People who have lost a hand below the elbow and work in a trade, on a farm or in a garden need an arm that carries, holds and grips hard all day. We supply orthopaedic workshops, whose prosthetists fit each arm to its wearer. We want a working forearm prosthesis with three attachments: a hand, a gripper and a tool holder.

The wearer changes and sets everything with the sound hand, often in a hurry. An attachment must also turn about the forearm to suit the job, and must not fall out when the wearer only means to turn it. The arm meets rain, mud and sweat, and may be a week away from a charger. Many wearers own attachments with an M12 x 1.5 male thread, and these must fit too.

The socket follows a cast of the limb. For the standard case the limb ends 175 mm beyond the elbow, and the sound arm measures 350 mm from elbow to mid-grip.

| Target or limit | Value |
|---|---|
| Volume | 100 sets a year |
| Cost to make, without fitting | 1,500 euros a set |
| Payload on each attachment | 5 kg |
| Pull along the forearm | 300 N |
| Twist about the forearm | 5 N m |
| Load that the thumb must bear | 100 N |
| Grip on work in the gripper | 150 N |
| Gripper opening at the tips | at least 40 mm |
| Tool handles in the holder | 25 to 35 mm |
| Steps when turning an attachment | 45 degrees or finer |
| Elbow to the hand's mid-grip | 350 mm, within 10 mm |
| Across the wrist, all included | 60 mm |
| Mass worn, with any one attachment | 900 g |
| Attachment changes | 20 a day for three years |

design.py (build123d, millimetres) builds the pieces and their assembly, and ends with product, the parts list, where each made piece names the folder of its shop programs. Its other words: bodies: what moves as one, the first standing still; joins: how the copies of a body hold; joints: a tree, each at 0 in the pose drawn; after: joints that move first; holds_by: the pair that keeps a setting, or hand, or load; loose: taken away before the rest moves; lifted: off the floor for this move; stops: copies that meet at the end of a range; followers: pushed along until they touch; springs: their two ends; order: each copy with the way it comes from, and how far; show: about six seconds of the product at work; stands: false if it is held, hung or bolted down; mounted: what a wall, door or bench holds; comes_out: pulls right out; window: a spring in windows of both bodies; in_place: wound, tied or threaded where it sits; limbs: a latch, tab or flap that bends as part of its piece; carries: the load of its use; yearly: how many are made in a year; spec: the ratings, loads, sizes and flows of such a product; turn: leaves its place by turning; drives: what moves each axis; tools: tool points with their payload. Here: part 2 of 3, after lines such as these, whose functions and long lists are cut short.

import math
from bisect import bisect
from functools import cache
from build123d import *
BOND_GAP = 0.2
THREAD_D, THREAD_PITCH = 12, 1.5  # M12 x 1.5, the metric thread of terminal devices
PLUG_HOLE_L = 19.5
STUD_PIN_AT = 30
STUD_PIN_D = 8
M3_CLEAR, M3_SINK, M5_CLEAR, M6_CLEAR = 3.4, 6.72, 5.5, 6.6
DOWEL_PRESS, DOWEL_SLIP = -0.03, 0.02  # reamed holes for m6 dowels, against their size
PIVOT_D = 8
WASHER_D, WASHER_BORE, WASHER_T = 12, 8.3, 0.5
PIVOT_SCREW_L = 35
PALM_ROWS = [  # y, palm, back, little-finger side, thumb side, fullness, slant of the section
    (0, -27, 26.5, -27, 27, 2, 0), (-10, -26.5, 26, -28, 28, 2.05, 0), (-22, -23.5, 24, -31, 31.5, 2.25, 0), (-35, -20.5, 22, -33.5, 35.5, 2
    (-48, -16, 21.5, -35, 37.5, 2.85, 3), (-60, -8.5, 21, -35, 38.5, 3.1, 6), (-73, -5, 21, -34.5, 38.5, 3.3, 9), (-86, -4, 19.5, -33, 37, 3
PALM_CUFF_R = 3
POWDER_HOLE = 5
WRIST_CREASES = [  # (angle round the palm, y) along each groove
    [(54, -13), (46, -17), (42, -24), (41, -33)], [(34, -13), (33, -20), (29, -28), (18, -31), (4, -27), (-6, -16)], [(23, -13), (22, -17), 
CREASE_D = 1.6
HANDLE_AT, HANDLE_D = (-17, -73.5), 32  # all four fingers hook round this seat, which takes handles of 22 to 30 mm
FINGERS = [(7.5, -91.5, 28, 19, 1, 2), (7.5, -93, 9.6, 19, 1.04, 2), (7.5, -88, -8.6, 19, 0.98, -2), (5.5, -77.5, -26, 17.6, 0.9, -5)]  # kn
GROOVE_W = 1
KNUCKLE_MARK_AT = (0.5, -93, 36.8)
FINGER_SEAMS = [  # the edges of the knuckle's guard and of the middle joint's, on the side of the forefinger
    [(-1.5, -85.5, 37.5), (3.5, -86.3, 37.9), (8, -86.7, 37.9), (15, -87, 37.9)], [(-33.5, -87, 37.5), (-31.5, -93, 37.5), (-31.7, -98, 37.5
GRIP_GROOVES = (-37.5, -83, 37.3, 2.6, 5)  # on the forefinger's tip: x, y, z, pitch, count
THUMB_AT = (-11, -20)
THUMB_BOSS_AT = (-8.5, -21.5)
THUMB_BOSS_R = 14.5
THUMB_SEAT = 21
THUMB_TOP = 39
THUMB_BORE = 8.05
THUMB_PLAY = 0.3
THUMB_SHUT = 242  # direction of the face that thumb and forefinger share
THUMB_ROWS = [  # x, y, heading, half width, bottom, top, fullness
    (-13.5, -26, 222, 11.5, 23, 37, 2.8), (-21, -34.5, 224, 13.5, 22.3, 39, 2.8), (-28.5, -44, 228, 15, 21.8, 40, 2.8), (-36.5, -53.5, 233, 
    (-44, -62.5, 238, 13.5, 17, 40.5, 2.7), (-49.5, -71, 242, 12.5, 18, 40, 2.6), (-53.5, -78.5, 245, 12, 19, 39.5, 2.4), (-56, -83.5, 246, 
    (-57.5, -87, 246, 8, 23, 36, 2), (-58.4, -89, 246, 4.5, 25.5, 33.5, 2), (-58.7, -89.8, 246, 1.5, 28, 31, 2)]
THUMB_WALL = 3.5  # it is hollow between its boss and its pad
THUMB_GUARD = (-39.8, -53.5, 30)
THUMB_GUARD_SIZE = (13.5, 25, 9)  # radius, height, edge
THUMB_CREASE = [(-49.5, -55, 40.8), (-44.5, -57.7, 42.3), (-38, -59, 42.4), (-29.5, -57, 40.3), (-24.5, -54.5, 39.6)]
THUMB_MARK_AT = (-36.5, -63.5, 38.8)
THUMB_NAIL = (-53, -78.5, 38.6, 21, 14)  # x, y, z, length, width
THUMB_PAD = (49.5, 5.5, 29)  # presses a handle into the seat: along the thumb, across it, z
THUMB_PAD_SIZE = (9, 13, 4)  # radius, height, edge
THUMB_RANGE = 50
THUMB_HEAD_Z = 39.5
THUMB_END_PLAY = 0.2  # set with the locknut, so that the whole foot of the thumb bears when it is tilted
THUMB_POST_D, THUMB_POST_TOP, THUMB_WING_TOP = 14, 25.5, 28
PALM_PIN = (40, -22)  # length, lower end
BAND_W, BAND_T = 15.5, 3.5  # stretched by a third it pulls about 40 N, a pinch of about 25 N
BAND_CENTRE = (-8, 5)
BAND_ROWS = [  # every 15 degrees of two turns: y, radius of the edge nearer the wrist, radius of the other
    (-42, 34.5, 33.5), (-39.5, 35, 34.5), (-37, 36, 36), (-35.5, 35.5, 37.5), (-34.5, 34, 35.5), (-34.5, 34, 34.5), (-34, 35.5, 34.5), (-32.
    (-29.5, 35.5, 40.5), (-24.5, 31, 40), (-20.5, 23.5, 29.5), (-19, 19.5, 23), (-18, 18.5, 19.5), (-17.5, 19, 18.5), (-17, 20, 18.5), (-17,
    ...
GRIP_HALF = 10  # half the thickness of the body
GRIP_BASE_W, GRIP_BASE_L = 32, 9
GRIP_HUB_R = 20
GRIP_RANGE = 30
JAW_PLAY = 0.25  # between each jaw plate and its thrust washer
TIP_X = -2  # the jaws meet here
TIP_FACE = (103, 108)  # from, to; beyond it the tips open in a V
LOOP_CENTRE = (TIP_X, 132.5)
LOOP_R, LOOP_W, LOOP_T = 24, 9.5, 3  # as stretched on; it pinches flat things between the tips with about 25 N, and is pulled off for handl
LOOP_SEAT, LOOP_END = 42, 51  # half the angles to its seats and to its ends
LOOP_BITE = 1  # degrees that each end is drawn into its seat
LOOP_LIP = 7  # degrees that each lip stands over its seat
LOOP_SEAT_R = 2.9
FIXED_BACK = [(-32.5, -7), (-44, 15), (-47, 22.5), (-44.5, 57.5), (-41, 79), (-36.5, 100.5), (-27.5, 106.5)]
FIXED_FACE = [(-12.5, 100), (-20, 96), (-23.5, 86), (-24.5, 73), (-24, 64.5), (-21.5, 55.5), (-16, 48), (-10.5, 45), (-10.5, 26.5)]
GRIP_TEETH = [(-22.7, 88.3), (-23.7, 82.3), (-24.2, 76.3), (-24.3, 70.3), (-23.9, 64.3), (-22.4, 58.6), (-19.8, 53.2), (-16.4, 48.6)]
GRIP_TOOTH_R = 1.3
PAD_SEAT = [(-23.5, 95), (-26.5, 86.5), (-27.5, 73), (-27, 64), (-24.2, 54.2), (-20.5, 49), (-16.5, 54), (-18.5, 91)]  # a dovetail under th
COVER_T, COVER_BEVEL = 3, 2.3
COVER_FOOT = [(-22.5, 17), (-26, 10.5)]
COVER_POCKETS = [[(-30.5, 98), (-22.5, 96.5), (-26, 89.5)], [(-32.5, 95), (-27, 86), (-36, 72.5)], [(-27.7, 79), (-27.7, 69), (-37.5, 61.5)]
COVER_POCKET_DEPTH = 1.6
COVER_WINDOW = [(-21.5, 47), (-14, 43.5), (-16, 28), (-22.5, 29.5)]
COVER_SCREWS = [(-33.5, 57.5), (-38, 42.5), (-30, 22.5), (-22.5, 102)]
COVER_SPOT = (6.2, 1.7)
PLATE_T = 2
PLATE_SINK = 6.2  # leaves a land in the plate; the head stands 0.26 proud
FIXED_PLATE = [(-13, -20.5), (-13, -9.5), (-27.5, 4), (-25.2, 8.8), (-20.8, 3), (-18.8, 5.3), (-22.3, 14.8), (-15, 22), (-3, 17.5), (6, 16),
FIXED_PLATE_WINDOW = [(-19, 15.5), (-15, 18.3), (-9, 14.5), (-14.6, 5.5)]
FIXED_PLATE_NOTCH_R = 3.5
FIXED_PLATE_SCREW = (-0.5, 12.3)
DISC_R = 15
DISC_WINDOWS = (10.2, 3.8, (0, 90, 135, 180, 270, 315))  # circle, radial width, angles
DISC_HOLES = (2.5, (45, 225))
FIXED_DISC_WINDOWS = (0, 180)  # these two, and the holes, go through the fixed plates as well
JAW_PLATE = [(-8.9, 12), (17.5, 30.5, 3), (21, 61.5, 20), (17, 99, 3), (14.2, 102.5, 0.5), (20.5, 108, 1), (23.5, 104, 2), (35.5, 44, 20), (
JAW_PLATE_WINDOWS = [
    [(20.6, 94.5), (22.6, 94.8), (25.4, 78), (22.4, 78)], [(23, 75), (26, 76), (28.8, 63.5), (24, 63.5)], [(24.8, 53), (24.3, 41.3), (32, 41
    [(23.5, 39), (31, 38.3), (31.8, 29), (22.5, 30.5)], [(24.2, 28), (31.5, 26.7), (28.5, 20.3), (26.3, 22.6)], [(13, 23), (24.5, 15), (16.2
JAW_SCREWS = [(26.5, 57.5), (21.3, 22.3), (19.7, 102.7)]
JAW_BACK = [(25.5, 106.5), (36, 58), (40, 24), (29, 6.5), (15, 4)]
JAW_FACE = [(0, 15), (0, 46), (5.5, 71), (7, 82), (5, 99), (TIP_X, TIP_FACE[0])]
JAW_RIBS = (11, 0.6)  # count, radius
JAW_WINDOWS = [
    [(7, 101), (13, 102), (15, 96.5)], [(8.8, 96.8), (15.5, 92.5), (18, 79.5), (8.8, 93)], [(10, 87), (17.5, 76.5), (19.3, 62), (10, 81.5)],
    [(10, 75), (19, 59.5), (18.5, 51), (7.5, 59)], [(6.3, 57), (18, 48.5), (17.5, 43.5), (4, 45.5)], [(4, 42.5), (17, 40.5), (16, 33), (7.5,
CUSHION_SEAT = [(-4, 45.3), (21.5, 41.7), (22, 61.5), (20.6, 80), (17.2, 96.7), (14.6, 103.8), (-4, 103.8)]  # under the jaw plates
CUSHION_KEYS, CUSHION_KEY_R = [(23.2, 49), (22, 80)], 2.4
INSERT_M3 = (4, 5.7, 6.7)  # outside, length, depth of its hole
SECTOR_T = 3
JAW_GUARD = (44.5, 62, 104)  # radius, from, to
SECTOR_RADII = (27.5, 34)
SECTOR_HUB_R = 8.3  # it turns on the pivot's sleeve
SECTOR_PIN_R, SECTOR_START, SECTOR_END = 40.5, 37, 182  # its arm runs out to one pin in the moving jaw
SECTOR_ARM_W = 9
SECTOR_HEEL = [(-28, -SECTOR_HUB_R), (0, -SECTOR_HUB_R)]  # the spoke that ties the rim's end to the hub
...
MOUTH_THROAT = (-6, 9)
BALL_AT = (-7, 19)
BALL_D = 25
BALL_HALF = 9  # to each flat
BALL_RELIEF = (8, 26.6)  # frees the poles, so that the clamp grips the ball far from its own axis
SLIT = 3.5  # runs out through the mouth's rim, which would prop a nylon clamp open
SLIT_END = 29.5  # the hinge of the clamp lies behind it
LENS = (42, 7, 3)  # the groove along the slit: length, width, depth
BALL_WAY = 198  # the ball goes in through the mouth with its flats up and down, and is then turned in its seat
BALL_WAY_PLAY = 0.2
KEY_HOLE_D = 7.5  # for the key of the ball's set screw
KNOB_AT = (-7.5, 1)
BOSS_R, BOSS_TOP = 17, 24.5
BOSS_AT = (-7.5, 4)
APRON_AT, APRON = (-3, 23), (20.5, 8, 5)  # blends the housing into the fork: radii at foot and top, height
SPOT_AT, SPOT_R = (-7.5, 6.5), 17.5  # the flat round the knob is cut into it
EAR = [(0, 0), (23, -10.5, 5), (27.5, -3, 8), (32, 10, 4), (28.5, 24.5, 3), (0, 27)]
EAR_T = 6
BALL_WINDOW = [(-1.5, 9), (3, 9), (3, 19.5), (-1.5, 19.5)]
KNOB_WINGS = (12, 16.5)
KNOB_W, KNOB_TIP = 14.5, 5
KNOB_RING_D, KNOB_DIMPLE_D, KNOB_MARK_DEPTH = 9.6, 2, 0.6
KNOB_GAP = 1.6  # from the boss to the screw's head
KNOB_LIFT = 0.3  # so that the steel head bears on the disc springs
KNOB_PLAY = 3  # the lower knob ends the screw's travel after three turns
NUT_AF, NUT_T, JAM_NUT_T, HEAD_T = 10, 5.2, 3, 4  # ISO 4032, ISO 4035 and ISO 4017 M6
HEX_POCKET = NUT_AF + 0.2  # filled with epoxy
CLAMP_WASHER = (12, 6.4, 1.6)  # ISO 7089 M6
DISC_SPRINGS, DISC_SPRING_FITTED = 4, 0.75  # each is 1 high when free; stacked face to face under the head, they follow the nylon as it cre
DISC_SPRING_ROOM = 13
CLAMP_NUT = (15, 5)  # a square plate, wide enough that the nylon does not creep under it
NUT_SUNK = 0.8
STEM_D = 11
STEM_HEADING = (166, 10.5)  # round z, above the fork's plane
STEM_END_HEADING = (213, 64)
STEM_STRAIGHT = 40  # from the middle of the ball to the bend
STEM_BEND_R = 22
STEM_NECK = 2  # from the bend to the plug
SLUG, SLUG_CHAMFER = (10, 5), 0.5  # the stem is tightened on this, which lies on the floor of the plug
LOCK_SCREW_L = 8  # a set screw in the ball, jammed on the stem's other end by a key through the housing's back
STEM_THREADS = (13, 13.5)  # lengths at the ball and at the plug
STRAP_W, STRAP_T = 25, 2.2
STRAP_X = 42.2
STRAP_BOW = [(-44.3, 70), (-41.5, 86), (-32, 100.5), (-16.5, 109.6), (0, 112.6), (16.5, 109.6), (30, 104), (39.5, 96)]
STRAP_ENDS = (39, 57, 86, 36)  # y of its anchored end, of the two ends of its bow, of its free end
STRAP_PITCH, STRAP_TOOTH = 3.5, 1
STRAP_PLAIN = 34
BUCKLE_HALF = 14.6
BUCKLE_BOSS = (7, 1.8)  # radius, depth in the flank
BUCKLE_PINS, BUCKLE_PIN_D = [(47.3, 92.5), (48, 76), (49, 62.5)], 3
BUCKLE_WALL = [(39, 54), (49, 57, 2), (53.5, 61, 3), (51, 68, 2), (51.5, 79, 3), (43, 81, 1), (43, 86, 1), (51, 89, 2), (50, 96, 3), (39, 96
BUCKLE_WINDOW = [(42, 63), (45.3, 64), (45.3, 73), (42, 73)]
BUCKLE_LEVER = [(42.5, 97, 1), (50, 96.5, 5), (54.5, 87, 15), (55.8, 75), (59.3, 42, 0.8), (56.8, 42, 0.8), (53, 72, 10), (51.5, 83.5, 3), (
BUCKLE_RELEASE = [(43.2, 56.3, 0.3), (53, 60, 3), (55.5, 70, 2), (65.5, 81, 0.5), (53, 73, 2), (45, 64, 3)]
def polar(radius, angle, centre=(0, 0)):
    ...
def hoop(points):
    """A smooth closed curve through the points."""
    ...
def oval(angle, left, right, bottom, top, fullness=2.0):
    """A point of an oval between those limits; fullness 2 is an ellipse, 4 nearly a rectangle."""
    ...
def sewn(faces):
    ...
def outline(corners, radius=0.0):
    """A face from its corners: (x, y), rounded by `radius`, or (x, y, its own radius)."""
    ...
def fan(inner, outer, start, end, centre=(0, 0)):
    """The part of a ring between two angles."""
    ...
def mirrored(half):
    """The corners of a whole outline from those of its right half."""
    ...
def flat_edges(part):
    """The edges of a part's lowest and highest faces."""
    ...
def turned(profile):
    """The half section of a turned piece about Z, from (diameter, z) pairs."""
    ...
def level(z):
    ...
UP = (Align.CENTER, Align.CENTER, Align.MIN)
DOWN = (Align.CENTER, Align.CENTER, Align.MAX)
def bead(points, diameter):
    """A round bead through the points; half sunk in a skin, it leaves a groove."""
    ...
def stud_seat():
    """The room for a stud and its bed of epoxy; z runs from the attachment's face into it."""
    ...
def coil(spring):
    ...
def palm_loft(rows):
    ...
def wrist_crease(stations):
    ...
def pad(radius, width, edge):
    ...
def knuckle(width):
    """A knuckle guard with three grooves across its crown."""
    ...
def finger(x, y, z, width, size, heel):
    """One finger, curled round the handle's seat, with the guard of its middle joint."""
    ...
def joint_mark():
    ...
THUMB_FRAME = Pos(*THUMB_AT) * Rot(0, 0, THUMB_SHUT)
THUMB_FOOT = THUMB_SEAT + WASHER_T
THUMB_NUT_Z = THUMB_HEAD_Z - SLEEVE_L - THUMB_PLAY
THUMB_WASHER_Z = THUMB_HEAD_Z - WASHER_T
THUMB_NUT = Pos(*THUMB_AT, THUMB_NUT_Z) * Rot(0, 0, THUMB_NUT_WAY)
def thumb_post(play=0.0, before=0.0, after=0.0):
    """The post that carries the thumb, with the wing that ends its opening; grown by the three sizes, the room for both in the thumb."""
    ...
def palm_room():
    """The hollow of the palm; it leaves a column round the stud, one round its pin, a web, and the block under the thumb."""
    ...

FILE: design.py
@cache
def make_palm():
    guards, fingers = [Pos(*row[:3]) * knuckle(row[3] + 0.8) for row in FINGERS], [finger(*row) for row in FINGERS]
    seat, post, room = stud_seat(), thumb_post(), palm_room()
    with BuildPart() as palm:
        add(palm_loft(PALM_ROWS))
        fillet(palm.faces().sort_by(Axis.Y)[-1].edges(), PALM_CUFF_R)
        for stations in WRIST_CREASES:
            add(wrist_crease(stations), mode=Mode.SUBTRACT)
        add(guards)
        with Locations(HANDLE_AT):
            Cylinder(HANDLE_D / 2 + 0.3, 100, mode=Mode.SUBTRACT)
        add(fingers)
        add([bead(points, CREASE_D) for points in FINGER_SEAMS], mode=Mode.SUBTRACT)
        extrude(Pos(*KNUCKLE_MARK_AT) * joint_mark(), 3, mode=Mode.SUBTRACT)
        x, y, z, pitch, count = GRIP_GROOVES
        with Locations([Pos(x, y + pitch * (k - (count - 1) / 2), z) for k in range(count)]):
            Box(4.5, GROOVE_W, 2, mode=Mode.SUBTRACT)
        add(room, mode=Mode.SUBTRACT)
        with Locations([Pos(0, -50, z) * Rot(0, -90, 0) for z in (-15, 6)]):
            Cylinder(POWDER_HOLE / 2, 20, align=UP, mode=Mode.SUBTRACT)
        with Locations((*THUMB_BOSS_AT, THUMB_SEAT)):  # the thumb's seat and the room it swings in
            Cylinder(THUMB_BOSS_R - 1, 14, align=DOWN)
            with Locations((-0.4, -1)):
                Cylinder(THUMB_BOSS_R + 1.8, 30, align=UP, mode=Mode.SUBTRACT)
        extrude(level(THUMB_SEAT) * THUMB_FRAME * outline([(0, 0), (0, 17), (30, 11), (46, 0), (30, -30), (0, -30)]), 30, mode=Mode.SUBTRACT)
        with Locations(THUMB_FRAME * Pos(58, 0, 15)):  # the flat that the thumb shuts on
            Box(36, 20, 30, align=(Align.CENTER, Align.MAX, Align.MIN), mode=Mode.SUBTRACT)
        add(post)
        with Locations((*THUMB_AT, THUMB_POST_TOP)):
            CounterBoreHole(M6_CLEAR / 2, PIVOT_D / 2, THUMB_POST_TOP - THUMB_NUT_Z, PIVOT_SCREW_L - THUMB_HEAD_Z + THUMB_POST_TOP + 1)
        extrude(THUMB_NUT * outline([(6, 0), (3, 5.15), (-25, 5.15), (-25, -5.15), (3, -5.15)]), -7.3, mode=Mode.SUBTRACT)  # slot for the locknut
        with Locations(Rot(90, 0, 0)):
            add(seat, mode=Mode.SUBTRACT)
        with Locations((0, -STUD_PIN_AT, sum(PALM_PIN))):
            Cylinder(STUD_PIN_D / 2, 60, align=DOWN, mode=Mode.SUBTRACT)
    return palm.part


def thumb_loft(rows, inset=0.0):
    sections = []
    for x, y, heading, half, bottom, top, fullness in rows:
        points = [oval(a, inset - half, half - inset, bottom + inset, top - inset, fullness) for a in range(-90, 270, 20)]
        sections.append(hoop([(*polar(across, heading + 90, (x, y)), z) for across, z in points]))
    return Solid.make_loft(sections)


@cache
def make_thumb():
    guard, grip, track = pad(*THUMB_GUARD_SIZE), pad(*THUMB_PAD_SIZE), thumb_post(THUMB_PLAY, 4, THUMB_RANGE)
    with BuildPart() as thumb:
        with Locations((*THUMB_BOSS_AT, THUMB_FOOT)):
            Cylinder(THUMB_BOSS_R, THUMB_TOP - THUMB_FOOT, align=UP)
        fillet(thumb.edges().sort_by(Axis.Z)[-1], 7.5)
        add(thumb_loft(THUMB_ROWS))
        with Locations(THUMB_GUARD):
            add(guard)
        extrude(Pos(*THUMB_MARK_AT) * Rot(0, 0, THUMB_SHUT) * joint_mark(), 4, mode=Mode.SUBTRACT)
        with BuildSketch(level(THUMB_NAIL[2])):
            with Locations(THUMB_NAIL[:2]):
                SlotOverall(*THUMB_NAIL[3:], rotation=THUMB_SHUT)
        extrude(amount=4, mode=Mode.SUBTRACT)
        with Locations(THUMB_FRAME * Pos(80, 0, 10)):  # the flat that meets the forefinger
            Box(50, 20, 40, align=(Align.CENTER, Align.MIN, Align.MIN), mode=Mode.SUBTRACT)
        with Locations(THUMB_FRAME * Pos(*THUMB_PAD)):
            add(grip)
        add(bead(THUMB_CREASE, CREASE_D), mode=Mode.SUBTRACT)
        add(thumb_loft(THUMB_ROWS[1:5], THUMB_WALL), mode=Mode.SUBTRACT)
        with Locations([(*row[:2], THUMB_PAD[2]) for row in THUMB_ROWS[2:4]]):
            Cylinder(POWDER_HOLE / 2, 15, align=DOWN, mode=Mode.SUBTRACT)
        with Locations((*THUMB_AT, THUMB_FOOT)):
            Cylinder(24, 8, align=DOWN, mode=Mode.SUBTRACT)
        add(track, mode=Mode.SUBTRACT)
        with Locations((*THUMB_AT, THUMB_WASHER_Z - THUMB_END_PLAY)):
            Hole(THUMB_BORE / 2)
            Cylinder(WASHER_D / 2 + 0.2, 6, align=UP, mode=Mode.SUBTRACT)
    return thumb.part


@cache
def make_band():
    """One endless band, wound twice round palm and thumb, with one crossing."""
    near, far = [], []
    for k, (y, r_near, r_far) in enumerate(BAND_ROWS):
        half = math.sqrt(BAND_W ** 2 - (r_far - r_near) ** 2) / 2
        for edge, radius, along in ((near, r_near, y + half), (far, r_far, y - half)):
            x, z = polar(radius, 720 * k / len(BAND_ROWS), BAND_CENTRE)
            edge.append(Vector(x, along, z))
    middle = [(a + b) / 2 for a, b in zip(near, far)]
    normals = [(b - a).cross(middle[k - 1] - middle[(k + 1) % len(middle)]).normalized() for k, (a, b) in enumerate(zip(near, far))]
    section = [(0.04, 0), (0.96, 0), (1, 0.25), (1, 0.75), (0.96, 1), (0.04, 1), (0, 0.75), (0, 0.25)]
    rails = [hoop([a + (b - a) * u + n * v * BAND_T for a, b, n in zip(near, far, normals)]).edge() for u, v in section]
    with BuildPart() as band:
        add(sewn([Face.make_surface_from_curves(rails[k - 1], rails[k]) for k in range(len(rails))]))
    return band.part


# ================================================================ gripper
def jaw_nose(side):
    """From the loop's seat over the lip that keeps it on, and down the V to where the jaws meet."""
    stations = [(LOOP_R + LOOP_W + 0.3, LOOP_SEAT), (LOOP_R - 0.2, LOOP_SEAT), (LOOP_R - 0.2, LOOP_SEAT + LOOP_LIP), (LOOP_R - 2.5, LOOP_SEAT + LOOP_LIP)]
    return [*[polar(r, 270 + side * a, LOOP_CENTRE) for r, a in stations], (TIP_X, TIP_FACE[1])]


def both_faces(places, z):
    """Each place on the upper and on the lower face, with its z pointing outward."""
    return [Pos(*place, side * z) * Rot(90 - 90 * side, 0, 0) for side in (1, -1) for place in places]


def fixed_plate_shape():
    with BuildSketch() as plate:
        add(outline(FIXED_PLATE, 0.6))
        with Locations((0, FIXED_PLATE[0][1])):
            Circle(FIXED_PLATE_NOTCH_R, mode=Mode.SUBTRACT)
        add(outline(FIXED_PLATE_WINDOW, 1.2), mode=Mode.SUBTRACT)
    return plate.sketch


def disc_openings(angles):
    """The windows at `angles` and the two small holes round the pivot."""
    circle, width, _ = DISC_WINDOWS
    window = outline([(circle - width / 2, -2.2), (circle + width / 2, -3), (circle + width / 2, 3), (circle - width / 2, 2.2)], 1)
    with BuildSketch() as openings:
        add([Rot(0, 0, angle) * window for angle in angles])
        with Locations([polar(circle, angle) for angle in DISC_HOLES[1]]):
            Circle(DISC_HOLES[0] / 2)
    return openings.sketch


def eye_shape():
    (x, y), half = EYE_PINS[0], EYE_TONGUE / 2
    with BuildSketch() as eye:
        with Locations(EYE_AT):
            Circle(EYE_D / 2)
        add(outline([(x - half, y - half, 2), (EYE_AT[0], y - half), (EYE_AT[0], y + half), (x - half, y + half, 2)]))
    return eye.sketch


SECTOR_PIN_AT = polar(SECTOR_PIN_R, SECTOR_START)
STOP_PIN_AT = polar(STOP_PIN_R, SECTOR_START - GRIP_RANGE - math.degrees(math.asin((SECTOR_ARM_W + STOP_PIN[0]) / 2 / STOP_PIN_R)))
JAW_HALF = GRIP_HALF + WASHER_T + JAW_PLAY
LOOP_HALF = GRIP_HALF + COVER_T
WORKS_HALF = SECTOR_T / 2 + PRINT_PLAY
JAW_SPRING_END = Pos(*JAW_SPRING_AT) * Rot(0, 0, JAW_SPRING_WAY)
JAW_SPRING_SEAT = JAW_SPRING_END * Pos(JAW_SPRING["fitted_length"], 0) * Rot(0, -90, 0)
JAW_SPRING_HALF = JAW_SPRING["outer"] / 2 + PRINT_PLAY
CATCH_SPRING_SEAT = Pos(CATCH_SPRING_AT[0] + CATCH_SPRING["fitted_length"], CATCH_SPRING_AT[1]) * Rot(0, -90, 0)
CAM_FOOT = -LOOP_HALF - LEVER_GAP - LEVER_T
CAM_SHOULDER = -WORKS_HALF - 0.2
CAM_CLIP_Z = CAM_FLOOR + CAM_END_PLAY
CAM_TOP = CAM_CLIP_Z + 2


def spring_room(grow=0.0):
    """The pocket of the jaw spring; it runs on past the spoke, so that the spring never bottoms there."""
    near, far, half = -1.5 - grow, JAW_SPRING["fitted_length"] + grow, JAW_SPRING_HALF + grow
    return JAW_SPRING_END * outline([(near, -half), (far, -half), (far, half), (near, half)])


def fixed_jaw_shape():
    foot = GRIP_BASE_L - STUD_PIN_AT
    with BuildSketch() as shape:
        add(outline([(-23.5, foot), *FIXED_BACK, *jaw_nose(-1), (TIP_X, TIP_FACE[0]), *FIXED_FACE, (-1, 24), (0, 0), (GRIP_BASE_W / 2, 0), (GRIP_BASE_W / 2, foot)]))
        Circle(GRIP_HUB_R)
        with Locations(GRIP_TEETH):
            Circle(GRIP_TOOTH_R)
    return shape.sketch


@cache
def make_gripper_body():
    shape, seat, stud_room = fixed_jaw_shape(), offset(fixed_plate_shape(), PRINT_PLAY, kind=Kind.INTERSECTION), stud_seat()
    with BuildPart() as body:
        extrude(shape, GRIP_HALF, both=True)
        extrude(outline(PAD_SEAT), GRIP_HALF, both=True, mode=Mode.SUBTRACT)
        with BuildPart(Plane.XZ.offset(STUD_PIN_AT - GRIP_BASE_L)) as base:
            Box(GRIP_BASE_W, GRIP_BASE_W, GRIP_BASE_L, align=UP)
            chamfer(base.edges().filter_by(Axis.Y), 2)
            chamfer(base.faces().sort_by(Axis.Y)[-1].edges(), 1)
        with Locations(Pos(0, -STUD_PIN_AT) * Rot(-90, 0, 0)):
            add(stud_room, mode=Mode.SUBTRACT)
        Hole(PIVOT_D / 2)
        for side in (1, -1):
            extrude(level(side * GRIP_HALF) * seat, PLATE_T, dir=(0, 0, -side), mode=Mode.SUBTRACT)
        with Locations(*both_faces(COVER_SCREWS, GRIP_HALF), *both_faces([FIXED_PLATE_SCREW], GRIP_HALF - PLATE_T)):
            Cylinder(INSERT_M3[0] / 2, INSERT_M3[2], align=DOWN, mode=Mode.SUBTRACT)
        extrude(outline(WORKS_ROOM), WORKS_HALF, both=True, mode=Mode.SUBTRACT)
        extrude(outline(COVER_WINDOW, 1), GRIP_HALF, both=True, mode=Mode.SUBTRACT)
        with Locations(CATCH_SPRING_SEAT):  # the catch's spring goes into a straight bore from the flank, the jaw's into a pocket from the back
            Cylinder(CATCH_SPRING["outer"] / 2 + PRINT_PLAY, 25, align=UP, mode=Mode.SUBTRACT)
        extrude(level(-GRIP_HALF) * spring_room(), GRIP_HALF + JAW_SPRING_HALF, mode=Mode.SUBTRACT)
        extrude(level(-GRIP_HALF) * spring_room(SPRING_PLUG_LEDGE[0]), PLATE_T + SPRING_PLUG_LEDGE[1], mode=Mode.SUBTRACT)
        with Locations(CATCH_AT):
            Hole((CATCH_PIN[0] + DOWEL_PRESS) / 2)
        with Locations(CAM_AT):
            Hole(CAM_PILOT[1] / 2)
        with Locations(Pos(*CAM_AT, -GRIP_HALF) * Rot(180, 0, 0)):
            CounterSinkHole(CAM_JOURNAL[1] / 2, CAM_JOURNAL[1] / 2 + CAM_MOUTH, GRIP_HALF, counter_sink_angle=60)
        with BuildSketch(level(CAM_FLOOR)):
            SlotCenterPoint(polar(CAM_CLIP_WAY[0] / 2, CAM_CLIP_WAY[1], CAM_AT), polar(*CAM_CLIP_WAY, CAM_AT), CAM_CLIP[1] + 2 * PRINT_PLAY)
        extrude(amount=GRIP_HALF, mode=Mode.SUBTRACT)
        with Locations((*STOP_PIN_AT, -GRIP_HALF)):
            Cylinder((STOP_PIN[0] + DOWEL_PRESS) / 2, PLATE_T + STOP_PIN[1] + 0.5, align=UP, mode=Mode.SUBTRACT)
    return body.part


@cache
def make_jaw_pad():
    """The toothed face of the fixed jaw, in 90 Shore A rubber."""
    shape = fixed_jaw_shape()
    with BuildPart() as part:
        extrude(outline(PAD_SEAT), GRIP_HALF, both=True)
        extrude(shape, GRIP_HALF, both=True, mode=Mode.INTERSECT)
    return part.part


def cover():
    corners = [*FIXED_BACK, (-21.5, 106.5), *FIXED_FACE, *COVER_FOOT]
    crown = offset(outline(corners), -COVER_BEVEL, kind=Kind.INTERSECTION)
    with BuildPart() as part:
        loft([outline(corners), level(COVER_T) * crown.face()], ruled=True)
        for pocket in COVER_POCKETS:
            extrude(level(COVER_T) * outline(pocket, 0.7), -COVER_POCKET_DEPTH, mode=Mode.SUBTRACT)
        extrude(outline(COVER_WINDOW, 1), COVER_T, mode=Mode.SUBTRACT)
        with Locations([(*place, COVER_T) for place in COVER_SCREWS]):
            CounterBoreHole(M3_CLEAR / 2, COVER_SPOT[0] / 2, COVER_SPOT[1])
    return part.part


@cache
def make_front_cover():
    blank = cover()
    with BuildPart() as part:
        add(blank)
        with Locations(CATCH_AT):
            Hole(CATCH_PIN_HOLE / 2)
    return part.part


def lever_guard():
    """A rib round the lever's hub and along its outer side, about the cam's axis; its two ends are the lever's stops."""
    (width, reach), half, bore = LEVER_GUARD, LEVER_W / 2, LEVER_HUB_R + PRINT_PLAY
    with BuildSketch() as guard:
        Circle(bore + width)
        add(outline([(-half - width, -reach, 0.6), (-half, -reach, 0.6), (-half, 0), (-half - width, 0)]))
        Circle(bore, mode=Mode.SUBTRACT)
        add(outline([(-half, half), (-half, -reach), (reach, -reach), (reach, half)]), mode=Mode.SUBTRACT)
    return guard.sketch


@cache
def make_back_cover():
    blank, guard = mirror(cover(), Plane.XY), lever_guard()
    with BuildPart() as part:
        add(blank)
        extrude(Pos(*CAM_AT, -COVER_T) * guard, -LEVER_GAP - LEVER_T)
        with Locations(CAM_AT):
            Hole(CAM_JOURNAL[1] / 2 + PRINT_PLAY)
    return part.part

@cache
def jaw_blank():
    """The moving jaw and its cushion as one."""
    with BuildPart() as jaw:
        extrude(outline([*jaw_nose(1)[::-1], *JAW_BACK, *JAW_FACE]), JAW_HALF, both=True)
        chamfer([e for e in flat_edges(jaw) if e.length > 15], 1)
        low, high = (Vector(corner) for corner in JAW_FACE[1:3])
        with Locations([low + (high - low) * (k + 0.5) / JAW_RIBS[0] for k in range(JAW_RIBS[0])]):
            Cylinder(JAW_RIBS[1], 2 * JAW_HALF - 3)
        Cylinder(GRIP_HUB_R + 2, 2 * JAW_HALF, mode=Mode.SUBTRACT)
        for window in JAW_WINDOWS:
            extrude(outline(window, 0.8), JAW_HALF, both=True, mode=Mode.SUBTRACT)
        extrude(fan(SECTOR_RADII[1], *JAW_GUARD), SECTOR_T / 2 - 0.2, both=True)  # shields the root of the window
    return jaw.part


def cushion_seat():
    with BuildSketch() as seat:
        add(outline(CUSHION_SEAT))
        with Locations(CUSHION_KEYS):
            Circle(CUSHION_KEY_R)
    return seat.sketch


def sector_arm(play=0.0):
    with BuildSketch() as arm:
        SlotCenterPoint(polar(SECTOR_PIN_R / 2, SECTOR_START), SECTOR_PIN_AT, SECTOR_ARM_W + 2 * play)
    return arm.sketch


@cache
def make_moving_jaw():
    blank, seat, arm, pocket = jaw_blank(), cushion_seat(), sector_arm(PRINT_PLAY), offset(eye_shape(), PRINT_PLAY)
    with BuildPart() as jaw:
        add(blank)
        extrude(seat, JAW_HALF, both=True, mode=Mode.SUBTRACT)
        with BuildSketch():  # the sector slides into this slot
            add([fan(GRIP_HUB_R, SECTOR_RADII[1] + PRINT_PLAY, SECTOR_START, RATCHET_AT), arm])
        extrude(amount=SECTOR_T / 2 + 0.2, both=True, mode=Mode.SUBTRACT)
        with Locations(both_faces(JAW_SCREWS, JAW_HALF)):
            Cylinder(INSERT_M3[0] / 2, INSERT_M3[2], align=DOWN, mode=Mode.SUBTRACT)
        extrude(pocket, PLATE_T / 2 + 0.2, both=True, mode=Mode.SUBTRACT)
        with Locations([(*place, -JAW_HALF) for place in (SECTOR_PIN_AT, *EYE_PINS)]):
            Cylinder(PIN_D / 2, PIN_L + 1, align=UP, mode=Mode.SUBTRACT)
    return jaw.part


@cache
def make_jaw_cushion():
    """The lattice of the moving jaw, in 90 Shore A rubber: it shapes itself to the work, and is the spring that the ratchet keeps pressed."""
    blank, seat = jaw_blank(), cushion_seat()
    with BuildPart() as cushion:
        add(blank)
        extrude(seat, JAW_HALF, both=True, mode=Mode.INTERSECT)
    return cushion.part


def ratchet_gap(k):
    """The gap before a tooth of the sector: the top of the last tooth's back, the root, and the tip of the face that holds."""
    outer, angle = SECTOR_RADII[1], RATCHET_AT + k * RATCHET_PITCH
    tip = angle + math.degrees(RATCHET_DEPTH * math.tan(math.radians(RATCHET_LEAN)) / outer)
    return [polar(outer, tip + math.degrees(RATCHET_LAND / outer) - RATCHET_PITCH), polar(outer - RATCHET_DEPTH, angle), polar(outer, tip)]


@cache
def make_sector():
    """A closed frame on the pivot's sleeve, driven by the moving jaw: its teeth keep the jaw from opening, its spoke takes the spring, and its arm ends the opening."""
    (inner, outer), (relief, fall), arm = SECTOR_RADII, JAW_SPRING_RELIEF, sector_arm()
    teeth = [*[corner for k in range(RATCHET_TEETH) for corner in ratchet_gap(k)], *ratchet_gap(RATCHET_TEETH)[:2]]
    roof = [polar(-JAW_SPRING_AT[0], JAW_SPRING_WAY - 90, JAW_SPRING_AT), JAW_SPRING_AT, polar(relief, JAW_SPRING_WAY + 90 + fall, JAW_SPRING_AT)]
    with BuildSketch() as window:
        add(outline([*roof, polar(outer, RATCHET_AT), (-outer, outer), polar(2 * outer, SECTOR_START)]))
        Circle(inner, mode=Mode.INTERSECT)
        Circle(SECTOR_HUB_R, mode=Mode.SUBTRACT)
        add(arm, mode=Mode.SUBTRACT)
        fillet(window.vertices().filter_by(lambda v: math.dist(tuple(v)[:2], JAW_SPRING_AT) > 0.1), SECTOR_FILLET)
    with BuildPart() as sector:
        with BuildSketch():
            with BuildLine():
                ThreePointArc(polar(outer, SECTOR_START), (0, outer), teeth[0])
                Polyline(*teeth, polar(outer - RATCHET_DEPTH, SECTOR_END), *SECTOR_HEEL, (0, 0), polar(outer, SECTOR_START))
            make_face()
            Circle(SECTOR_HUB_R)
            add(arm)
            add(window.sketch, mode=Mode.SUBTRACT)
        extrude(amount=SECTOR_T)
        Hole(PIVOT_D / 2)
        with Locations(SECTOR_PIN_AT):
            Hole(PIN_D / 2)
    return sector.part


def fixed_plate(side):
    """Its countersink lies on the upper face (1) or on the lower (-1)."""
    shape, openings = fixed_plate_shape(), disc_openings(FIXED_DISC_WINDOWS)
    with BuildPart() as plate:
        extrude(shape, PLATE_T, dir=(0, 0, 1))
        extrude(openings, PLATE_T, mode=Mode.SUBTRACT)
        Hole(PIVOT_D / 2 + 0.1)
        with Locations(Pos(*FIXED_PLATE_SCREW, PLATE_T * (side > 0)) * Rot(90 - 90 * side, 0, 0)):
            CounterSinkHole(M3_CLEAR / 2, PLATE_SINK / 2, counter_sink_angle=90)
    return plate.part


@cache
def make_front_fixed_plate():
    return fixed_plate(1)


@cache
def make_back_fixed_plate():
    return fixed_plate(-1)


@cache
def make_jaw_plate():
    openings = disc_openings(DISC_WINDOWS[2])
    with BuildPart() as plate:
        with BuildSketch():
            Circle(DISC_R)
            add(outline(JAW_PLATE))
            Circle(PIVOT_D / 2, mode=Mode.SUBTRACT)
            add([outline(window, 0.9) for window in JAW_PLATE_WINDOWS], mode=Mode.SUBTRACT)
            add(openings, mode=Mode.SUBTRACT)
            with Locations(JAW_SCREWS):
                Circle(M3_CLEAR / 2, mode=Mode.SUBTRACT)
        extrude(amount=PLATE_T)
    return plate.part


@cache
def make_catch():
    """A pawl with two teeth; the cam turns in its window, and lifts it by the window's outer side."""
    gaps = [[Vector(corner) for corner in ratchet_gap(k)] for k in range(CATCH_TEETH)]
    rise = (gaps[0][0] - gaps[0][1]).normalized() * RATCHET_PLAY
    nose = [tuple(corner + rise)[:2] for gap in gaps for corner in gap]
    width, length, corner = CAM_WINDOW
    lifting = (Vector(polar(CAM_THROW, CAM_LOCK + LEVER_TURN, CAM_AT)) - Vector(CATCH_AT)).rotate(Axis.Z, CATCH_LIFT) + Vector(CATCH_AT)
    with BuildPart() as catch:
        with BuildSketch():
            add(outline([*nose[::-1], *CATCH_OUTLINE]))
            with Locations((lifting.X - CAM_D / 2 + width / 2, lifting.Y)):
                RectangleRounded(width, length, corner, mode=Mode.SUBTRACT)
        extrude(amount=SECTOR_T)
        with Locations(CATCH_AT):
            Hole(CATCH_BORE / 2)
    return catch.part


CAM_PROFILE = [
    (CAM_JOURNAL[0] - 2 * CAM_CHAMFER, CAM_FOOT), (CAM_JOURNAL[0], CAM_FOOT + CAM_CHAMFER), (CAM_JOURNAL[0], WORKS_HALF), (CAM_PILOT[0], WORKS_HALF),
    (CAM_PILOT[0], CAM_TOP - CAM_CHAMFER), (CAM_PILOT[0] - 2 * CAM_CHAMFER, CAM_TOP)]
CAM_GROOVES = [  # diameter, from, to: for the clip and for the O-ring
    (CAM_CLIP[0], CAM_CLIP_Z + CAM_CLIP[2] - CAM_GROOVE_W, CAM_CLIP_Z + CAM_CLIP[2]), (CAM_RING[0], CAM_RING_AT - CAM_RING_GROOVE_W / 2, CAM_RING_AT + CAM_RING_GROOVE_W / 2)]


@cache
def make_release_cam():
    """The lever's shaft; it is held between the roof of the body's slot and its clip."""
    with BuildPart() as cam:
        revolve(turned([(0, CAM_FOOT), *CAM_PROFILE, (0, CAM_TOP)]), Axis.Z)
        for diameter, start, end in CAM_GROOVES:
            revolve(turned([(diameter, start), (2 * CAM_D, start), (2 * CAM_D, end), (diameter, end)]), Axis.Z, mode=Mode.SUBTRACT)
        with BuildSketch():
            Circle(CAM_JOURNAL[0])
            with Locations(polar(CAM_THROW, CAM_LOCK)):
                Circle(CAM_D / 2, mode=Mode.SUBTRACT)
        extrude(amount=-CAM_SHOULDER, both=True, mode=Mode.SUBTRACT)
        with Locations([(side * (CAM_FLATS + CAM_D) / 2, 0, CAM_FOOT) for side in (1, -1)]):
            Box(CAM_D, 2 * CAM_D, LEVER_T, align=UP, mode=Mode.SUBTRACT)
    return cam.part


@cache
def make_release_lever():
    with BuildPart() as lever:
        with BuildSketch():
            Circle(LEVER_HUB_R)
            SlotCenterPoint((0, (LEVER_W / 2 - LEVER_L) / 2), (0, 0), LEVER_W)
        extrude(amount=LEVER_T)
        chamfer(lever.faces().sort_by(Axis.Z)[0].edges(), CAM_CHAMFER)
        with Locations([Pos(0, 3 + 2.5 * k - LEVER_L) * Rot(0, 90, 0) for k in range(3)]):  # finger grooves
            Hole(GROOVE_W / 2)
        with BuildSketch():
            Circle((CAM_JOURNAL[0] + BOND_GAP) / 2)
            Rectangle(CAM_FLATS + BOND_GAP, 2 * LEVER_HUB_R, mode=Mode.INTERSECT)
        extrude(amount=LEVER_T, mode=Mode.SUBTRACT)
    return lever.part


def make_catch_spring():
    return coil(CATCH_SPRING)


def make_jaw_spring():
    return coil(JAW_SPRING)


def make_spring_plug():
    """Shuts the jaw spring's pocket, under the back fixed plate."""
    width, depth = SPRING_PLUG_LEDGE
    with BuildPart() as plug:
        extrude(level(PLATE_T - GRIP_HALF + BOND_GAP) * spring_room(width - BOND_GAP), depth - BOND_GAP)
        extrude(level(PLATE_T - GRIP_HALF + depth) * spring_room(-BOND_GAP), GRIP_HALF - PLATE_T - depth - JAW_SPRING_HALF)
    return plug.part


@cache
def make_eye():
    with BuildPart() as eye:
        extrude(eye_shape(), PLATE_T, dir=(0, 0, 1))
        with Locations(EYE_AT):
            Hole(EYE_HOLE / 2)
        with Locations(EYE_PINS):
            Hole(PIN_D / 2)
    return eye.part


def loop_block(grow, half_angle, half, radius):
    """A curved block with round ends; the loop is one of these less a smaller one."""
    with BuildPart() as block:
        extrude(fan(LOOP_R - grow, LOOP_R + LOOP_W + grow, 270 - half_angle, 270 + half_angle, LOOP_CENTRE), half, both=True)
        fillet(block.edges().filter_by(GeomType.LINE).filter_by(Axis.Z, reverse=True), radius)
    return block.part


@cache
def make_tip_loop():
    rim, hole = loop_block(0, LOOP_END, LOOP_HALF + LOOP_T, 8), loop_block(1, LOOP_SEAT - LOOP_BITE, LOOP_HALF, LOOP_SEAT_R)
    with BuildPart() as loop:
        add(rim)
        add(hole, mode=Mode.SUBTRACT)
    return loop.part


LINK_FRAME = Pos(TAB_AT[0], LOOP_CENTRE[1] - LOOP_R - LOOP_W - LINK_PLAY - LINK_T, LOOP_HALF + LOOP_T / 2)


def staple(grow=0.0):
    gap = LOOP_T + 2 * LINK_PLAY
    with BuildPart() as link:
        Box(LINK_W + 2 * grow, LINK_L + grow, gap + 2 * (LINK_T + grow), align=(Align.CENTER, Align.MIN, Align.CENTER))
        fillet(link.edges().filter_by(Axis.X).group_by(Axis.Y)[0], LINK_T)
        with Locations((0, LINK_T)):
            Box(2 * LINK_W, LINK_L, gap - 2 * grow, align=(Align.CENTER, Align.MIN, Align.CENTER), mode=Mode.SUBTRACT)
    return link.part


def make_tab_link():
    return staple()


@cache
def make_pull_tab():
    legs = staple(BOND_GAP)
    frame = Pos(*TAB_AT) * Rot(0, TAB_ROLL, 0)
    side = frame * Plane.YZ.location
    with BuildPart() as tab:
        extrude(side * outline([*TAB_SIDE, *[(y, -z) for y, z in reversed(TAB_SIDE)]]), TAB_W / 2, both=True)
        chamfer([e for face in tab.faces().sort_by(SortBy.AREA)[-2:] for e in face.edges()], 1.5)
        for way in (1, -1):
            for pocket in TAB_POCKETS:
                extrude(side * Pos(0, 0, way * TAB_W / 2) * outline(pocket, 0.7), 2, both=True, mode=Mode.SUBTRACT)
            (y0, z0), (y1, z1) = TAB_SIDE[1:3]
            with Locations([side * Pos(y0 + (y1 - y0) * k / (TAB_RIBS + 1), way * (z0 + (z1 - z0) * k / (TAB_RIBS + 1))) for k in range(1, TAB_RIBS + 1)]):
                Cylinder(0.45, TAB_W - 5, mode=Mode.SUBTRACT)
        extrude(level(LOOP_HALF - LINK_T) * fan(LOOP_R - 3.6, 40, 200, 340, LOOP_CENTRE), 30, dir=(0, 0, -1), mode=Mode.SUBTRACT)  # clear of the jaws
        extrude(fan(LOOP_R - LINK_PLAY, 40, 200, 340, LOOP_CENTRE), LOOP_HALF + LOOP_T + LINK_PLAY, dir=(0, 0, 1), mode=Mode.SUBTRACT)
        with Locations(LINK_FRAME):
            add(legs, mode=Mode.SUBTRACT)
    return tab.part


# ================================================================ tool holder
def heading(turn, rise):
    return Vector(*polar(math.cos(math.radians(rise)), turn), math.sin(math.radians(rise)))


BASE_FRAME = Pos(*BALL_AT) * Rot(0, 0, BASE_TURN)
BALL_WAY_FRAME = Pos(*BALL_AT) * Rot(0, 0, BALL_WAY) * Rot(0, 90, 0)
STEM_WAY, STEM_END_WAY = heading(*STEM_HEADING), heading(*STEM_END_HEADING)
STEM_ANGLE = STEM_WAY.get_angle(STEM_END_WAY)
STEM_FRAME = Plane(BALL_AT, x_dir=STEM_END_WAY - STEM_WAY * STEM_WAY.dot(STEM_END_WAY), z_dir=STEM_WAY).location
STEM_BEND_END = Pos(STEM_BEND_R, 0, STEM_STRAIGHT) * Rot(0, STEM_ANGLE, 0) * Pos(-STEM_BEND_R, 0, 0)
STEM_START = LOCK_SCREW_L - BALL_HALF
STEM_END_L = STEM_NECK + PLUG_HOLE_L - SLUG[1]
STRAP_SEAT = Pos(STRAP_T / 2 - STRAP_X, FLANK_SCREW_Y) * Rot(0, -90, 0)
BUCKLE_SEAT = Pos(FLANK_X - BUCKLE_BOSS[1], FLANK_SCREW_Y) * Rot(0, 90, 0)
BUCKLE_FLOOR = STRAP_X - STRAP_T / 2 - 0.05
KNOB_TRAVEL = 360 * KNOB_PLAY  # degrees, at the pitch of M6
HEAD_Z = BOSS_TOP + KNOB_GAP
CLAMP_FLOOR = HEAD_Z - DISC_SPRINGS * DISC_SPRING_FITTED - CLAMP_WASHER[2]
EAR_TOP = BASE_HALF + 0.5


def base_section(u, lean=0.0, inset=0.0):
    near, far, half = BASE_BOX[2] + inset, BASE_BOX[3] - inset, BASE_HALF - inset
    return BASE_FRAME * Pos(u, 0) * Rot(0, lean, 0) * Plane.YZ.location * outline([(near, -half, BASE_R - inset), (far, -half, 5), (far, half, 5), (near, half, BASE_R - inset)])


def both_sides(corners, radius=1.0):
    """An outline of the right prong, and its twin on the left."""
    return [outline([(side * c[0], *c[1:]) for c in corners], radius) for side in (1, -1)]


@cache
def fork_block():
    """The two prongs with their bridge, sloped and scooped toward the base."""
    (top, crest), (low, foot) = FORK_FACETS
    x, y, z, radius = FORK_SCOOP
    with BuildPart() as block:
        extrude(outline(mirrored([*FORK_BACK, *FORK_FACE])), FORK_HALF, both=True)
        fillet(flat_edges(block), FORK_EDGE_R)
        loft([level(h) * outline(mirrored(corners)) for h, corners in ((-top, crest), (-low, foot), (low, foot), (top, crest))], ruled=True, mode=Mode.INTERSECT)
        with Locations([Pos(sx * x, y, sz * z) * Rot(0, -45 * sx * sz, 0) for sx in (1, -1) for sz in (1, -1)]):
            Sphere(radius, mode=Mode.SUBTRACT)
    return block.part


def apron():
    with BuildPart() as cones:
        with Locations(both_faces([APRON_AT], BASE_HALF - 0.5)):
            Cone(*APRON, align=UP)
    return cones.part


def spot_faces():
    with BuildPart() as spots:
        with Locations(both_faces([SPOT_AT], BOSS_TOP)):
            Cylinder(SPOT_R, FORK_HALF, align=UP)
    return spots.part


def housing_head():
    """The share of the fork's block that is the housing's."""
    aprons = apron()
    with BuildPart() as head:
        add(aprons)
        with Locations((0, HEAD_END)):
            Box(2 * FLANK_X, HEAD_END, 2 * EAR_TOP, align=(Align.CENTER, Align.MAX, Align.CENTER))
            Box(*HEAD_LIP, align=(Align.CENTER, Align.MAX, Align.CENTER))
        split(bisect_by=Plane.XZ.offset(-HEAD_END))
    return head.part


@cache
def anchor_blank(side):
    """A plate in the flank of the right prong (1) or the left (-1), with a boss and a keyed rib that lie deep in the rubber."""
    thickness, start, end, width = ANCHOR_PLATE
    with BuildPart() as anchor:
        with BuildSketch(Plane.YZ.offset(side * FLANK_X)):
            with Locations(((start + end) / 2, 0)):
                RectangleRounded(end - start, width, 4)
        extrude(amount=-side * thickness)
        with Locations(Pos(side * ANCHOR_ROOT_X, FLANK_SCREW_Y) * Rot(0, side * 90, 0)):
            Cylinder(FLANK_BOSS_R, max(side * STRAP_SEAT.position.X, FLANK_X) - ANCHOR_ROOT_X, align=UP)
        rib = [(ANCHOR_ROOT_X + 1, FLANK_SCREW_Y), (ANCHOR_ROOT_X + 1, end - 1, 6), (FLANK_X - 1, end - 1), (FLANK_X - 1, FLANK_SCREW_Y)]
        extrude(outline([(side * x, *rest) for x, *rest in rib]), ANCHOR_RIB_T / 2, both=True)
        with Locations((side * ANCHOR_KEY_AT[0], ANCHOR_KEY_AT[1])):
            Hole(ANCHOR_KEY_D / 2)
    return anchor.part


@cache
def make_strap_anchor():
    blank = anchor_blank(-1)
    with BuildPart() as anchor:
        add(blank)
        with Locations(STRAP_SEAT):
            Cylinder(INSERT_M5[0] / 2, INSERT_M5[2], align=DOWN, mode=Mode.SUBTRACT)
    return anchor.part


@cache
def make_buckle_anchor():
    blank = anchor_blank(1)
    with BuildPart() as anchor:
        add(blank)
        with Locations(BUCKLE_SEAT):
            Cylinder(INSERT_M5[0] / 2, INSERT_M5[2], align=DOWN, mode=Mode.SUBTRACT)
            Cylinder(BUCKLE_BOSS[0] + PRINT_PLAY, BUCKLE_BOSS[1], align=UP, mode=Mode.SUBTRACT)
    return anchor.part


BUSH_L = STRAP_T + STRAP_END_PLAY + STRAP_BUSH[2]
BUSH_PROFILE = [(STRAP_BUSH[0], 0), (STRAP_BUSH[0], BUSH_L - STRAP_BUSH[2]), (STRAP_BUSH[1], BUSH_L - STRAP_BUSH[2]), (STRAP_BUSH[1], BUSH_L)]


def make_strap_bush():
    with BuildPart() as bush:
        revolve(turned([(M5_CLEAR, 0), *BUSH_PROFILE, (M5_CLEAR, BUSH_L)]), Axis.Z)
    return bush.part


@cache
def make_fork():
    block, inserts = fork_block(), [housing_head(), spot_faces(), anchor_blank(-1), anchor_blank(1)]
    row = (2 * FORK_HALF - 4) / FORK_TOOTH_ROWS
    with BuildPart() as fork:
        add(block)
        extrude([level(side * FORK_HALF) * window for window in both_sides(FORK_WINDOW) for side in (1, -1)], FORK_HALF - FORK_WEB / 2, both=True, mode=Mode.SUBTRACT)
        faces = fork.faces().filter_by(Plane.XY).group_by(Axis.Z)
        fillet([edge for face in (*faces[0], *faces[-1]) for wire in face.inner_wires() for edge in wire.edges()], FORK_WINDOW_R)
        for z, depth in ((FORK_HALF, FORK_POCKET_DEPTH), (-FORK_HALF, FORK_BACK_DEPTH)):
            extrude([level(z) * pocket for pocket in both_sides(FORK_POCKET)], depth, both=True, mode=Mode.SUBTRACT)
        extrude([level(-FORK_HALF) * core for core in both_sides(FORK_CORE)], 2 * FORK_HALF - FORK_POCKET_DEPTH - FORK_CORE_FLOOR, dir=(0, 0, 1), mode=Mode.SUBTRACT)
        with BuildSketch([level(row * (k - (FORK_TOOTH_ROWS - 1) / 2)) for k in range(FORK_TOOTH_ROWS)]):
            with Locations(mirrored(FORK_TEETH)):
                SlotOverall(2 * FORK_TOOTH[0], FORK_TOOTH[1])
        extrude(amount=row / 2 - 1, both=True)
        add(inserts, mode=Mode.SUBTRACT)
    return fork.part


def fork_base():
    """The split housing of the ball joint, with its two ears and the bosses of the knobs."""
    with BuildPart() as base:
        loft([base_section(BASE_BOX[0], MOUTH_LEAN), base_section(BASE_BOX[1])])
        fillet(base.faces().sort_by(Axis.X)[0].edges(), MOUTH_EDGE_R)
        with BuildPart() as ears:
            extrude([level(side * (EAR_TOP - EAR_T / 2)) * outline(EAR) for side in (1, -1)], EAR_T / 2, both=True)
            fillet(ears.edges().filter_by(Axis.Z, reverse=True), 1.5)
        with Locations(both_faces([BOSS_AT], BOSS_TOP)):
            Cone(BOSS_R + 0.5, BOSS_R - 1.5, 9, align=DOWN)
        with BuildSketch(Plane(BASE_FRAME * Pos(1, BASE_BOX[2]) * Rot(90, 0, 0))):
            Ellipse(LENS[0] / 2, LENS[1] / 2)
        extrude(amount=LENS[2], both=True, mode=Mode.SUBTRACT)
    return base.part


@cache
def housing_blank():
    block, head, base, aprons, spots = fork_block(), housing_head(), fork_base(), apron(), spot_faces()
    with BuildPart() as blank:
        add(block)
        add(head, mode=Mode.INTERSECT)
        add([base, aprons])
        add(spots, mode=Mode.SUBTRACT)
        split(bisect_by=Plane.XZ.offset(-HEAD_END))
    return blank.part


@cache
def make_ball_housing():
    blank = housing_blank()
    place, radius = MOUTH_THROAT
    throat = BASE_FRAME * Plane.YZ.offset(place).location * outline([polar(radius * math.sqrt(2), a) for a in (225, 315, 45, 135)], radius - 2)
    with BuildPart() as housing:
        add(blank)
        loft([throat, base_section(BASE_BOX[0] - 0.1, MOUTH_LEAN, MOUTH_WALL)], mode=Mode.SUBTRACT)
        with Locations(STEM_FRAME):
            Cone(THREAD_D / 2 + 0.3, THREAD_D / 2 + 2, STEM_STRAIGHT, align=UP, mode=Mode.SUBTRACT)
        with Locations(BALL_WAY_FRAME):
            Sphere(BALL_D / 2, mode=Mode.SUBTRACT)
        with BuildSketch(Plane(BALL_WAY_FRAME)):
            Circle(BALL_D / 2 + BALL_WAY_PLAY)
            Rectangle(2 * (BALL_HALF + BALL_WAY_PLAY), 2 * BALL_D, mode=Mode.INTERSECT)
        extrude(amount=2 * BALL_D, mode=Mode.SUBTRACT)
        with Locations(BALL_AT):
            Cylinder(BALL_RELIEF[0] / 2, BALL_RELIEF[1], mode=Mode.SUBTRACT)
        with Locations(BASE_FRAME * Rot(0, 90, 0)):
            Cylinder(KEY_HOLE_D / 2, 2 * BALL_D, align=UP, mode=Mode.SUBTRACT)
        with BuildSketch(Plane.YZ):
            with Locations((SLIT_END, 0)):
                SlotOverall(2 * HEAD_END, SLIT, align=(Align.MAX, Align.CENTER))
        extrude(amount=FLANK_X, both=True, mode=Mode.SUBTRACT)
        extrude(level(4) * outline(BALL_WINDOW, 0.8), FORK_HALF, mode=Mode.SUBTRACT)
        with Locations((*KNOB_AT, BOSS_TOP)):
            CounterBoreHole(M6_CLEAR / 2, DISC_SPRING_ROOM / 2, BOSS_TOP - CLAMP_FLOOR)
        with BuildSketch(level(-BOSS_TOP)):  # the clamp's nut lies here
            with Locations(KNOB_AT):
                Rectangle(CLAMP_NUT[0] + 2 * BOND_GAP, CLAMP_NUT[0] + 2 * BOND_GAP)
        extrude(amount=CLAMP_NUT[1] + NUT_SUNK, mode=Mode.SUBTRACT)
    return housing.part


@cache
def make_clamp_nut():
    side, thickness = CLAMP_NUT
    with BuildPart() as nut:
        with BuildSketch():
            RectangleRounded(side, side, 1)
        extrude(amount=thickness)
        Hole(3)
    return nut.part


def make_stem_slug():
    with BuildPart() as slug:
        Cylinder(SLUG[0] / 2, SLUG[1], align=UP)
        chamfer(slug.edges().sort_by(Axis.Z)[-1], SLUG_CHAMFER)
    return slug.part


@cache
def make_ball():
    with BuildPart() as ball:
        Sphere(BALL_D / 2)
        Cylinder(BALL_D, 2 * BALL_HALF, mode=Mode.INTERSECT)
        Hole(THREAD_D / 2)
    return ball.part


@cache
def make_stem():
    with BuildPart() as stem:
        with BuildSketch(level(STEM_STRAIGHT)):
            Circle(STEM_D / 2)
        revolve(axis=Axis((STEM_BEND_R, 0, STEM_STRAIGHT), (0, 1, 0)), revolution_arc=STEM_ANGLE)
        with Locations((0, 0, STEM_START)):
            Cylinder(STEM_D / 2, STEM_STRAIGHT - STEM_START, align=UP)
            Cylinder(THREAD_D / 2, STEM_THREADS[0], align=UP)
        with Locations(STEM_BEND_END):
            Cylinder(STEM_D / 2, STEM_END_L, align=UP)
            with Locations((0, 0, STEM_END_L)):
                Cylinder(THREAD_D / 2, STEM_THREADS[1], align=DOWN)
    return stem.part


def wing_knob(height):
    short, long = KNOB_WINGS
    wide, tip = KNOB_W / 2 + 0.6, KNOB_TIP / 2
    with BuildPart() as knob:
        extrude(outline([(0, -wide, 6), (long, -tip), (long, tip), (0, wide, 6), (-short, tip), (-short, -tip)], 1.5), height)
        chamfer(knob.faces().sort_by(Axis.Z)[-1].edges(), 0.6)
        with Locations([(x, side * (wide + 0.2 - (wide - tip) * x / long)) for x in (8.5, 10.5, 12.5, 14.5) for side in (1, -1)]):
            Hole(0.6)  # finger ribs
    return knob.part


@cache
def make_screw_knob():
    height = FORK_HALF - HEAD_Z - KNOB_LIFT
    blank = wing_knob(height)
    with BuildPart() as knob:
        add(blank)
        with BuildSketch():
            RegularPolygon(HEX_POCKET / 2, 6, major_radius=False)
        extrude(amount=HEAD_T - KNOB_LIFT, mode=Mode.SUBTRACT)
        with BuildSketch(level(height)):
            Circle(KNOB_RING_D / 2)
            Circle(KNOB_RING_D / 2 - GROOVE_W, mode=Mode.SUBTRACT)
            Circle(KNOB_DIMPLE_D / 2)
        extrude(amount=-KNOB_MARK_DEPTH, mode=Mode.SUBTRACT)
    return knob.part


@cache
def make_nut_knob():
    blank = wing_knob(FORK_HALF - BOSS_TOP - KNOB_PLAY)
    with BuildPart() as knob:
        add(blank)
        Hole(M6_CLEAR / 2)
        with BuildSketch():  # goes on over two nuts that are jammed on the screw, their flats in line
            RegularPolygon(HEX_POCKET / 2, 6, major_radius=False)
        extrude(amount=2 * JAM_NUT_T, mode=Mode.SUBTRACT)
    return knob.part


@cache
def make_strap():
    anchor, bow_start, bow_end, tail = STRAP_ENDS
    path = Wire([Edge.make_line((-STRAP_X, anchor), (-STRAP_X, bow_start)),
                 Edge.make_spline([Vector(p) for p in [(-STRAP_X, bow_start), *STRAP_BOW, (STRAP_X, bow_end)]], [Vector(0, 1), Vector(0, -1)]),
                 Edge.make_line((STRAP_X, bow_end), (STRAP_X, tail))])

    def beside(distance, out):
        along = path.tangent_at(distance, position_mode=PositionMode.LENGTH)
        return tuple(path.position_at(distance, PositionMode.LENGTH) + Vector(-along.Y, along.X) * out)[:2]

    stations = [path.length - 2 - STRAP_PITCH * k for k in range(int((path.length - STRAP_PLAIN) / STRAP_PITCH) + 1)]
    back = [p for s in stations for p in (beside(s, STRAP_T / 2), beside(s - STRAP_PITCH + 0.3, STRAP_T / 2 + STRAP_TOOTH))]
    plain = [beside(s, STRAP_T / 2) for s in (stations[-1] - STRAP_PITCH, bow_start - anchor + 6, bow_start - anchor, 0)]
    inner = [beside(bow_start - anchor + (path.edges()[1].length) * k / 24, -STRAP_T / 2) for k in range(25)]
    with BuildPart() as strap:
        with BuildSketch():
            with BuildLine():
                Spline(inner, tangents=[(0, 1), (0, -1)])
                Polyline(inner[-1], beside(path.length, -STRAP_T / 2), beside(path.length, 0), *back, *plain, beside(0, -STRAP_T / 2), inner[0])
            make_face()
        extrude(amount=STRAP_W / 2, both=True)
        fillet(strap.edges().filter_by(Axis.X).filter_by(lambda e: abs(e.center().Y - anchor) < 0.01), 9)
        with Locations(Pos(-STRAP_X, FLANK_SCREW_Y) * Rot(0, 90, 0)):
            Cylinder(STRAP_BUSH[0] / 2 + STRAP_END_PLAY, 2 * STRAP_T, mode=Mode.SUBTRACT)
    return strap.part

@cache
def make_buckle_base():
    with BuildPart() as base:
        extrude(outline(BUCKLE_WALL), BUCKLE_HALF, both=True)
        extrude(outline(BUCKLE_WINDOW, 0.6), BUCKLE_HALF, both=True, mode=Mode.SUBTRACT)
        with Locations((BUCKLE_FLOOR, 75)):
            Box(20, 60, STRAP_W + 0.8, align=(Align.MIN, Align.CENTER, Align.CENTER), mode=Mode.SUBTRACT)
        with Locations((BUCKLE_FLOOR, STRAP_ENDS[2] - 1)):
            Box(20, 20, STRAP_W + 0.8, align=(Align.CENTER, Align.MIN, Align.CENTER), mode=Mode.SUBTRACT)
        with Locations(Pos(BUCKLE_FLOOR, FLANK_SCREW_Y) * Rot(0, 90, 0)):
            Cylinder(BUCKLE_BOSS[0], BUCKLE_FLOOR - BUCKLE_SEAT.position.X, align=DOWN)
            CounterSinkHole(M5_CLEAR / 2, 1.12 * FLANK_SCREW[0], 5, counter_sink_angle=90)
        with Locations(BUCKLE_PINS):
            Hole(BUCKLE_PIN_D / 2)
    return base.part


@cache
def make_buckle_lever():
    with BuildPart() as lever:
        extrude(outline(BUCKLE_LEVER), BUCKLE_HALF + 1.8, both=True)
        extrude(outline([(40, 100), (40, 45), (65, 45), (65, 82), (53, 82), (52, 100)]), BUCKLE_HALF + 0.2, both=True, mode=Mode.SUBTRACT)
        with BuildSketch():  # the toothed drum that draws the strap in
            with Locations(BUCKLE_PINS[0]):
                RegularPolygon(2.9, 8)
                Rectangle(6, 3, align=(Align.MIN, Align.MAX))
        extrude(amount=STRAP_W / 2, both=True)
        with Locations(BUCKLE_PINS[0]):
            Hole(BUCKLE_PIN_D / 2 + 0.05)
    return lever.part


@cache
def make_buckle_release():
    with BuildPart() as release:
        extrude(outline(BUCKLE_RELEASE), STRAP_W / 2 - 2, both=True)
        with Locations(BUCKLE_PINS[2]):
            Cylinder(3, STRAP_W + 0.4)
            Hole(BUCKLE_PIN_D / 2 + 0.05)
    return release.part


def buckle_pin(half):
    with BuildPart() as pin:
        revolve(turned([(0, -half - 0.5), (4.6, -half - 0.5), (4.6, -half), (BUCKLE_PIN_D, -half), (BUCKLE_PIN_D, half), (4.6, half), (4.6, half + 0.5), (0, half + 0.5)]), Axis.Z)
    return pin.part


def make_lever_pin():
    return buckle_pin(BUCKLE_HALF + 1.9)


def make_buckle_pin():
    return buckle_pin(BUCKLE_HALF)


# ================================================================ standard parts
def screw(d, length, head, key, key_depth):
    """A socket screw; `head` is its outline from the shank upward."""
    with BuildPart() as part:
        revolve(turned([(0, -length), (0.8 * d, -length), (d, 0.1 * d - length), *head, (0, head[-1][1])]), Axis.Z)
        with BuildSketch(level(head[-1][1])):
            RegularPolygon(key / 2, 6, major_radius=False)
        extrude(amount=-key_depth, mode=Mode.SUBTRACT)
    return part.part


def button_screw(d, length):  # ISO 7380
    across, high, key = {3: (5.7, 1.65, 2), 5: (9.5, 2.75, 3), 6: (10.5, 3.3, 4)}[d]
    return screw(d, length, [(d, 0), (across, 0), (across, 0.15 * high), (0.8 * across, 0.75 * high, d), (1.25 * key, high)], key, 0.6 * high)


def countersunk_screw(d, length):  # ISO 10642
    return screw(d, length, [(d, -0.62 * d), (2.24 * d, 0)], {3: 2, 5: 3}[d], 0.4 * d)
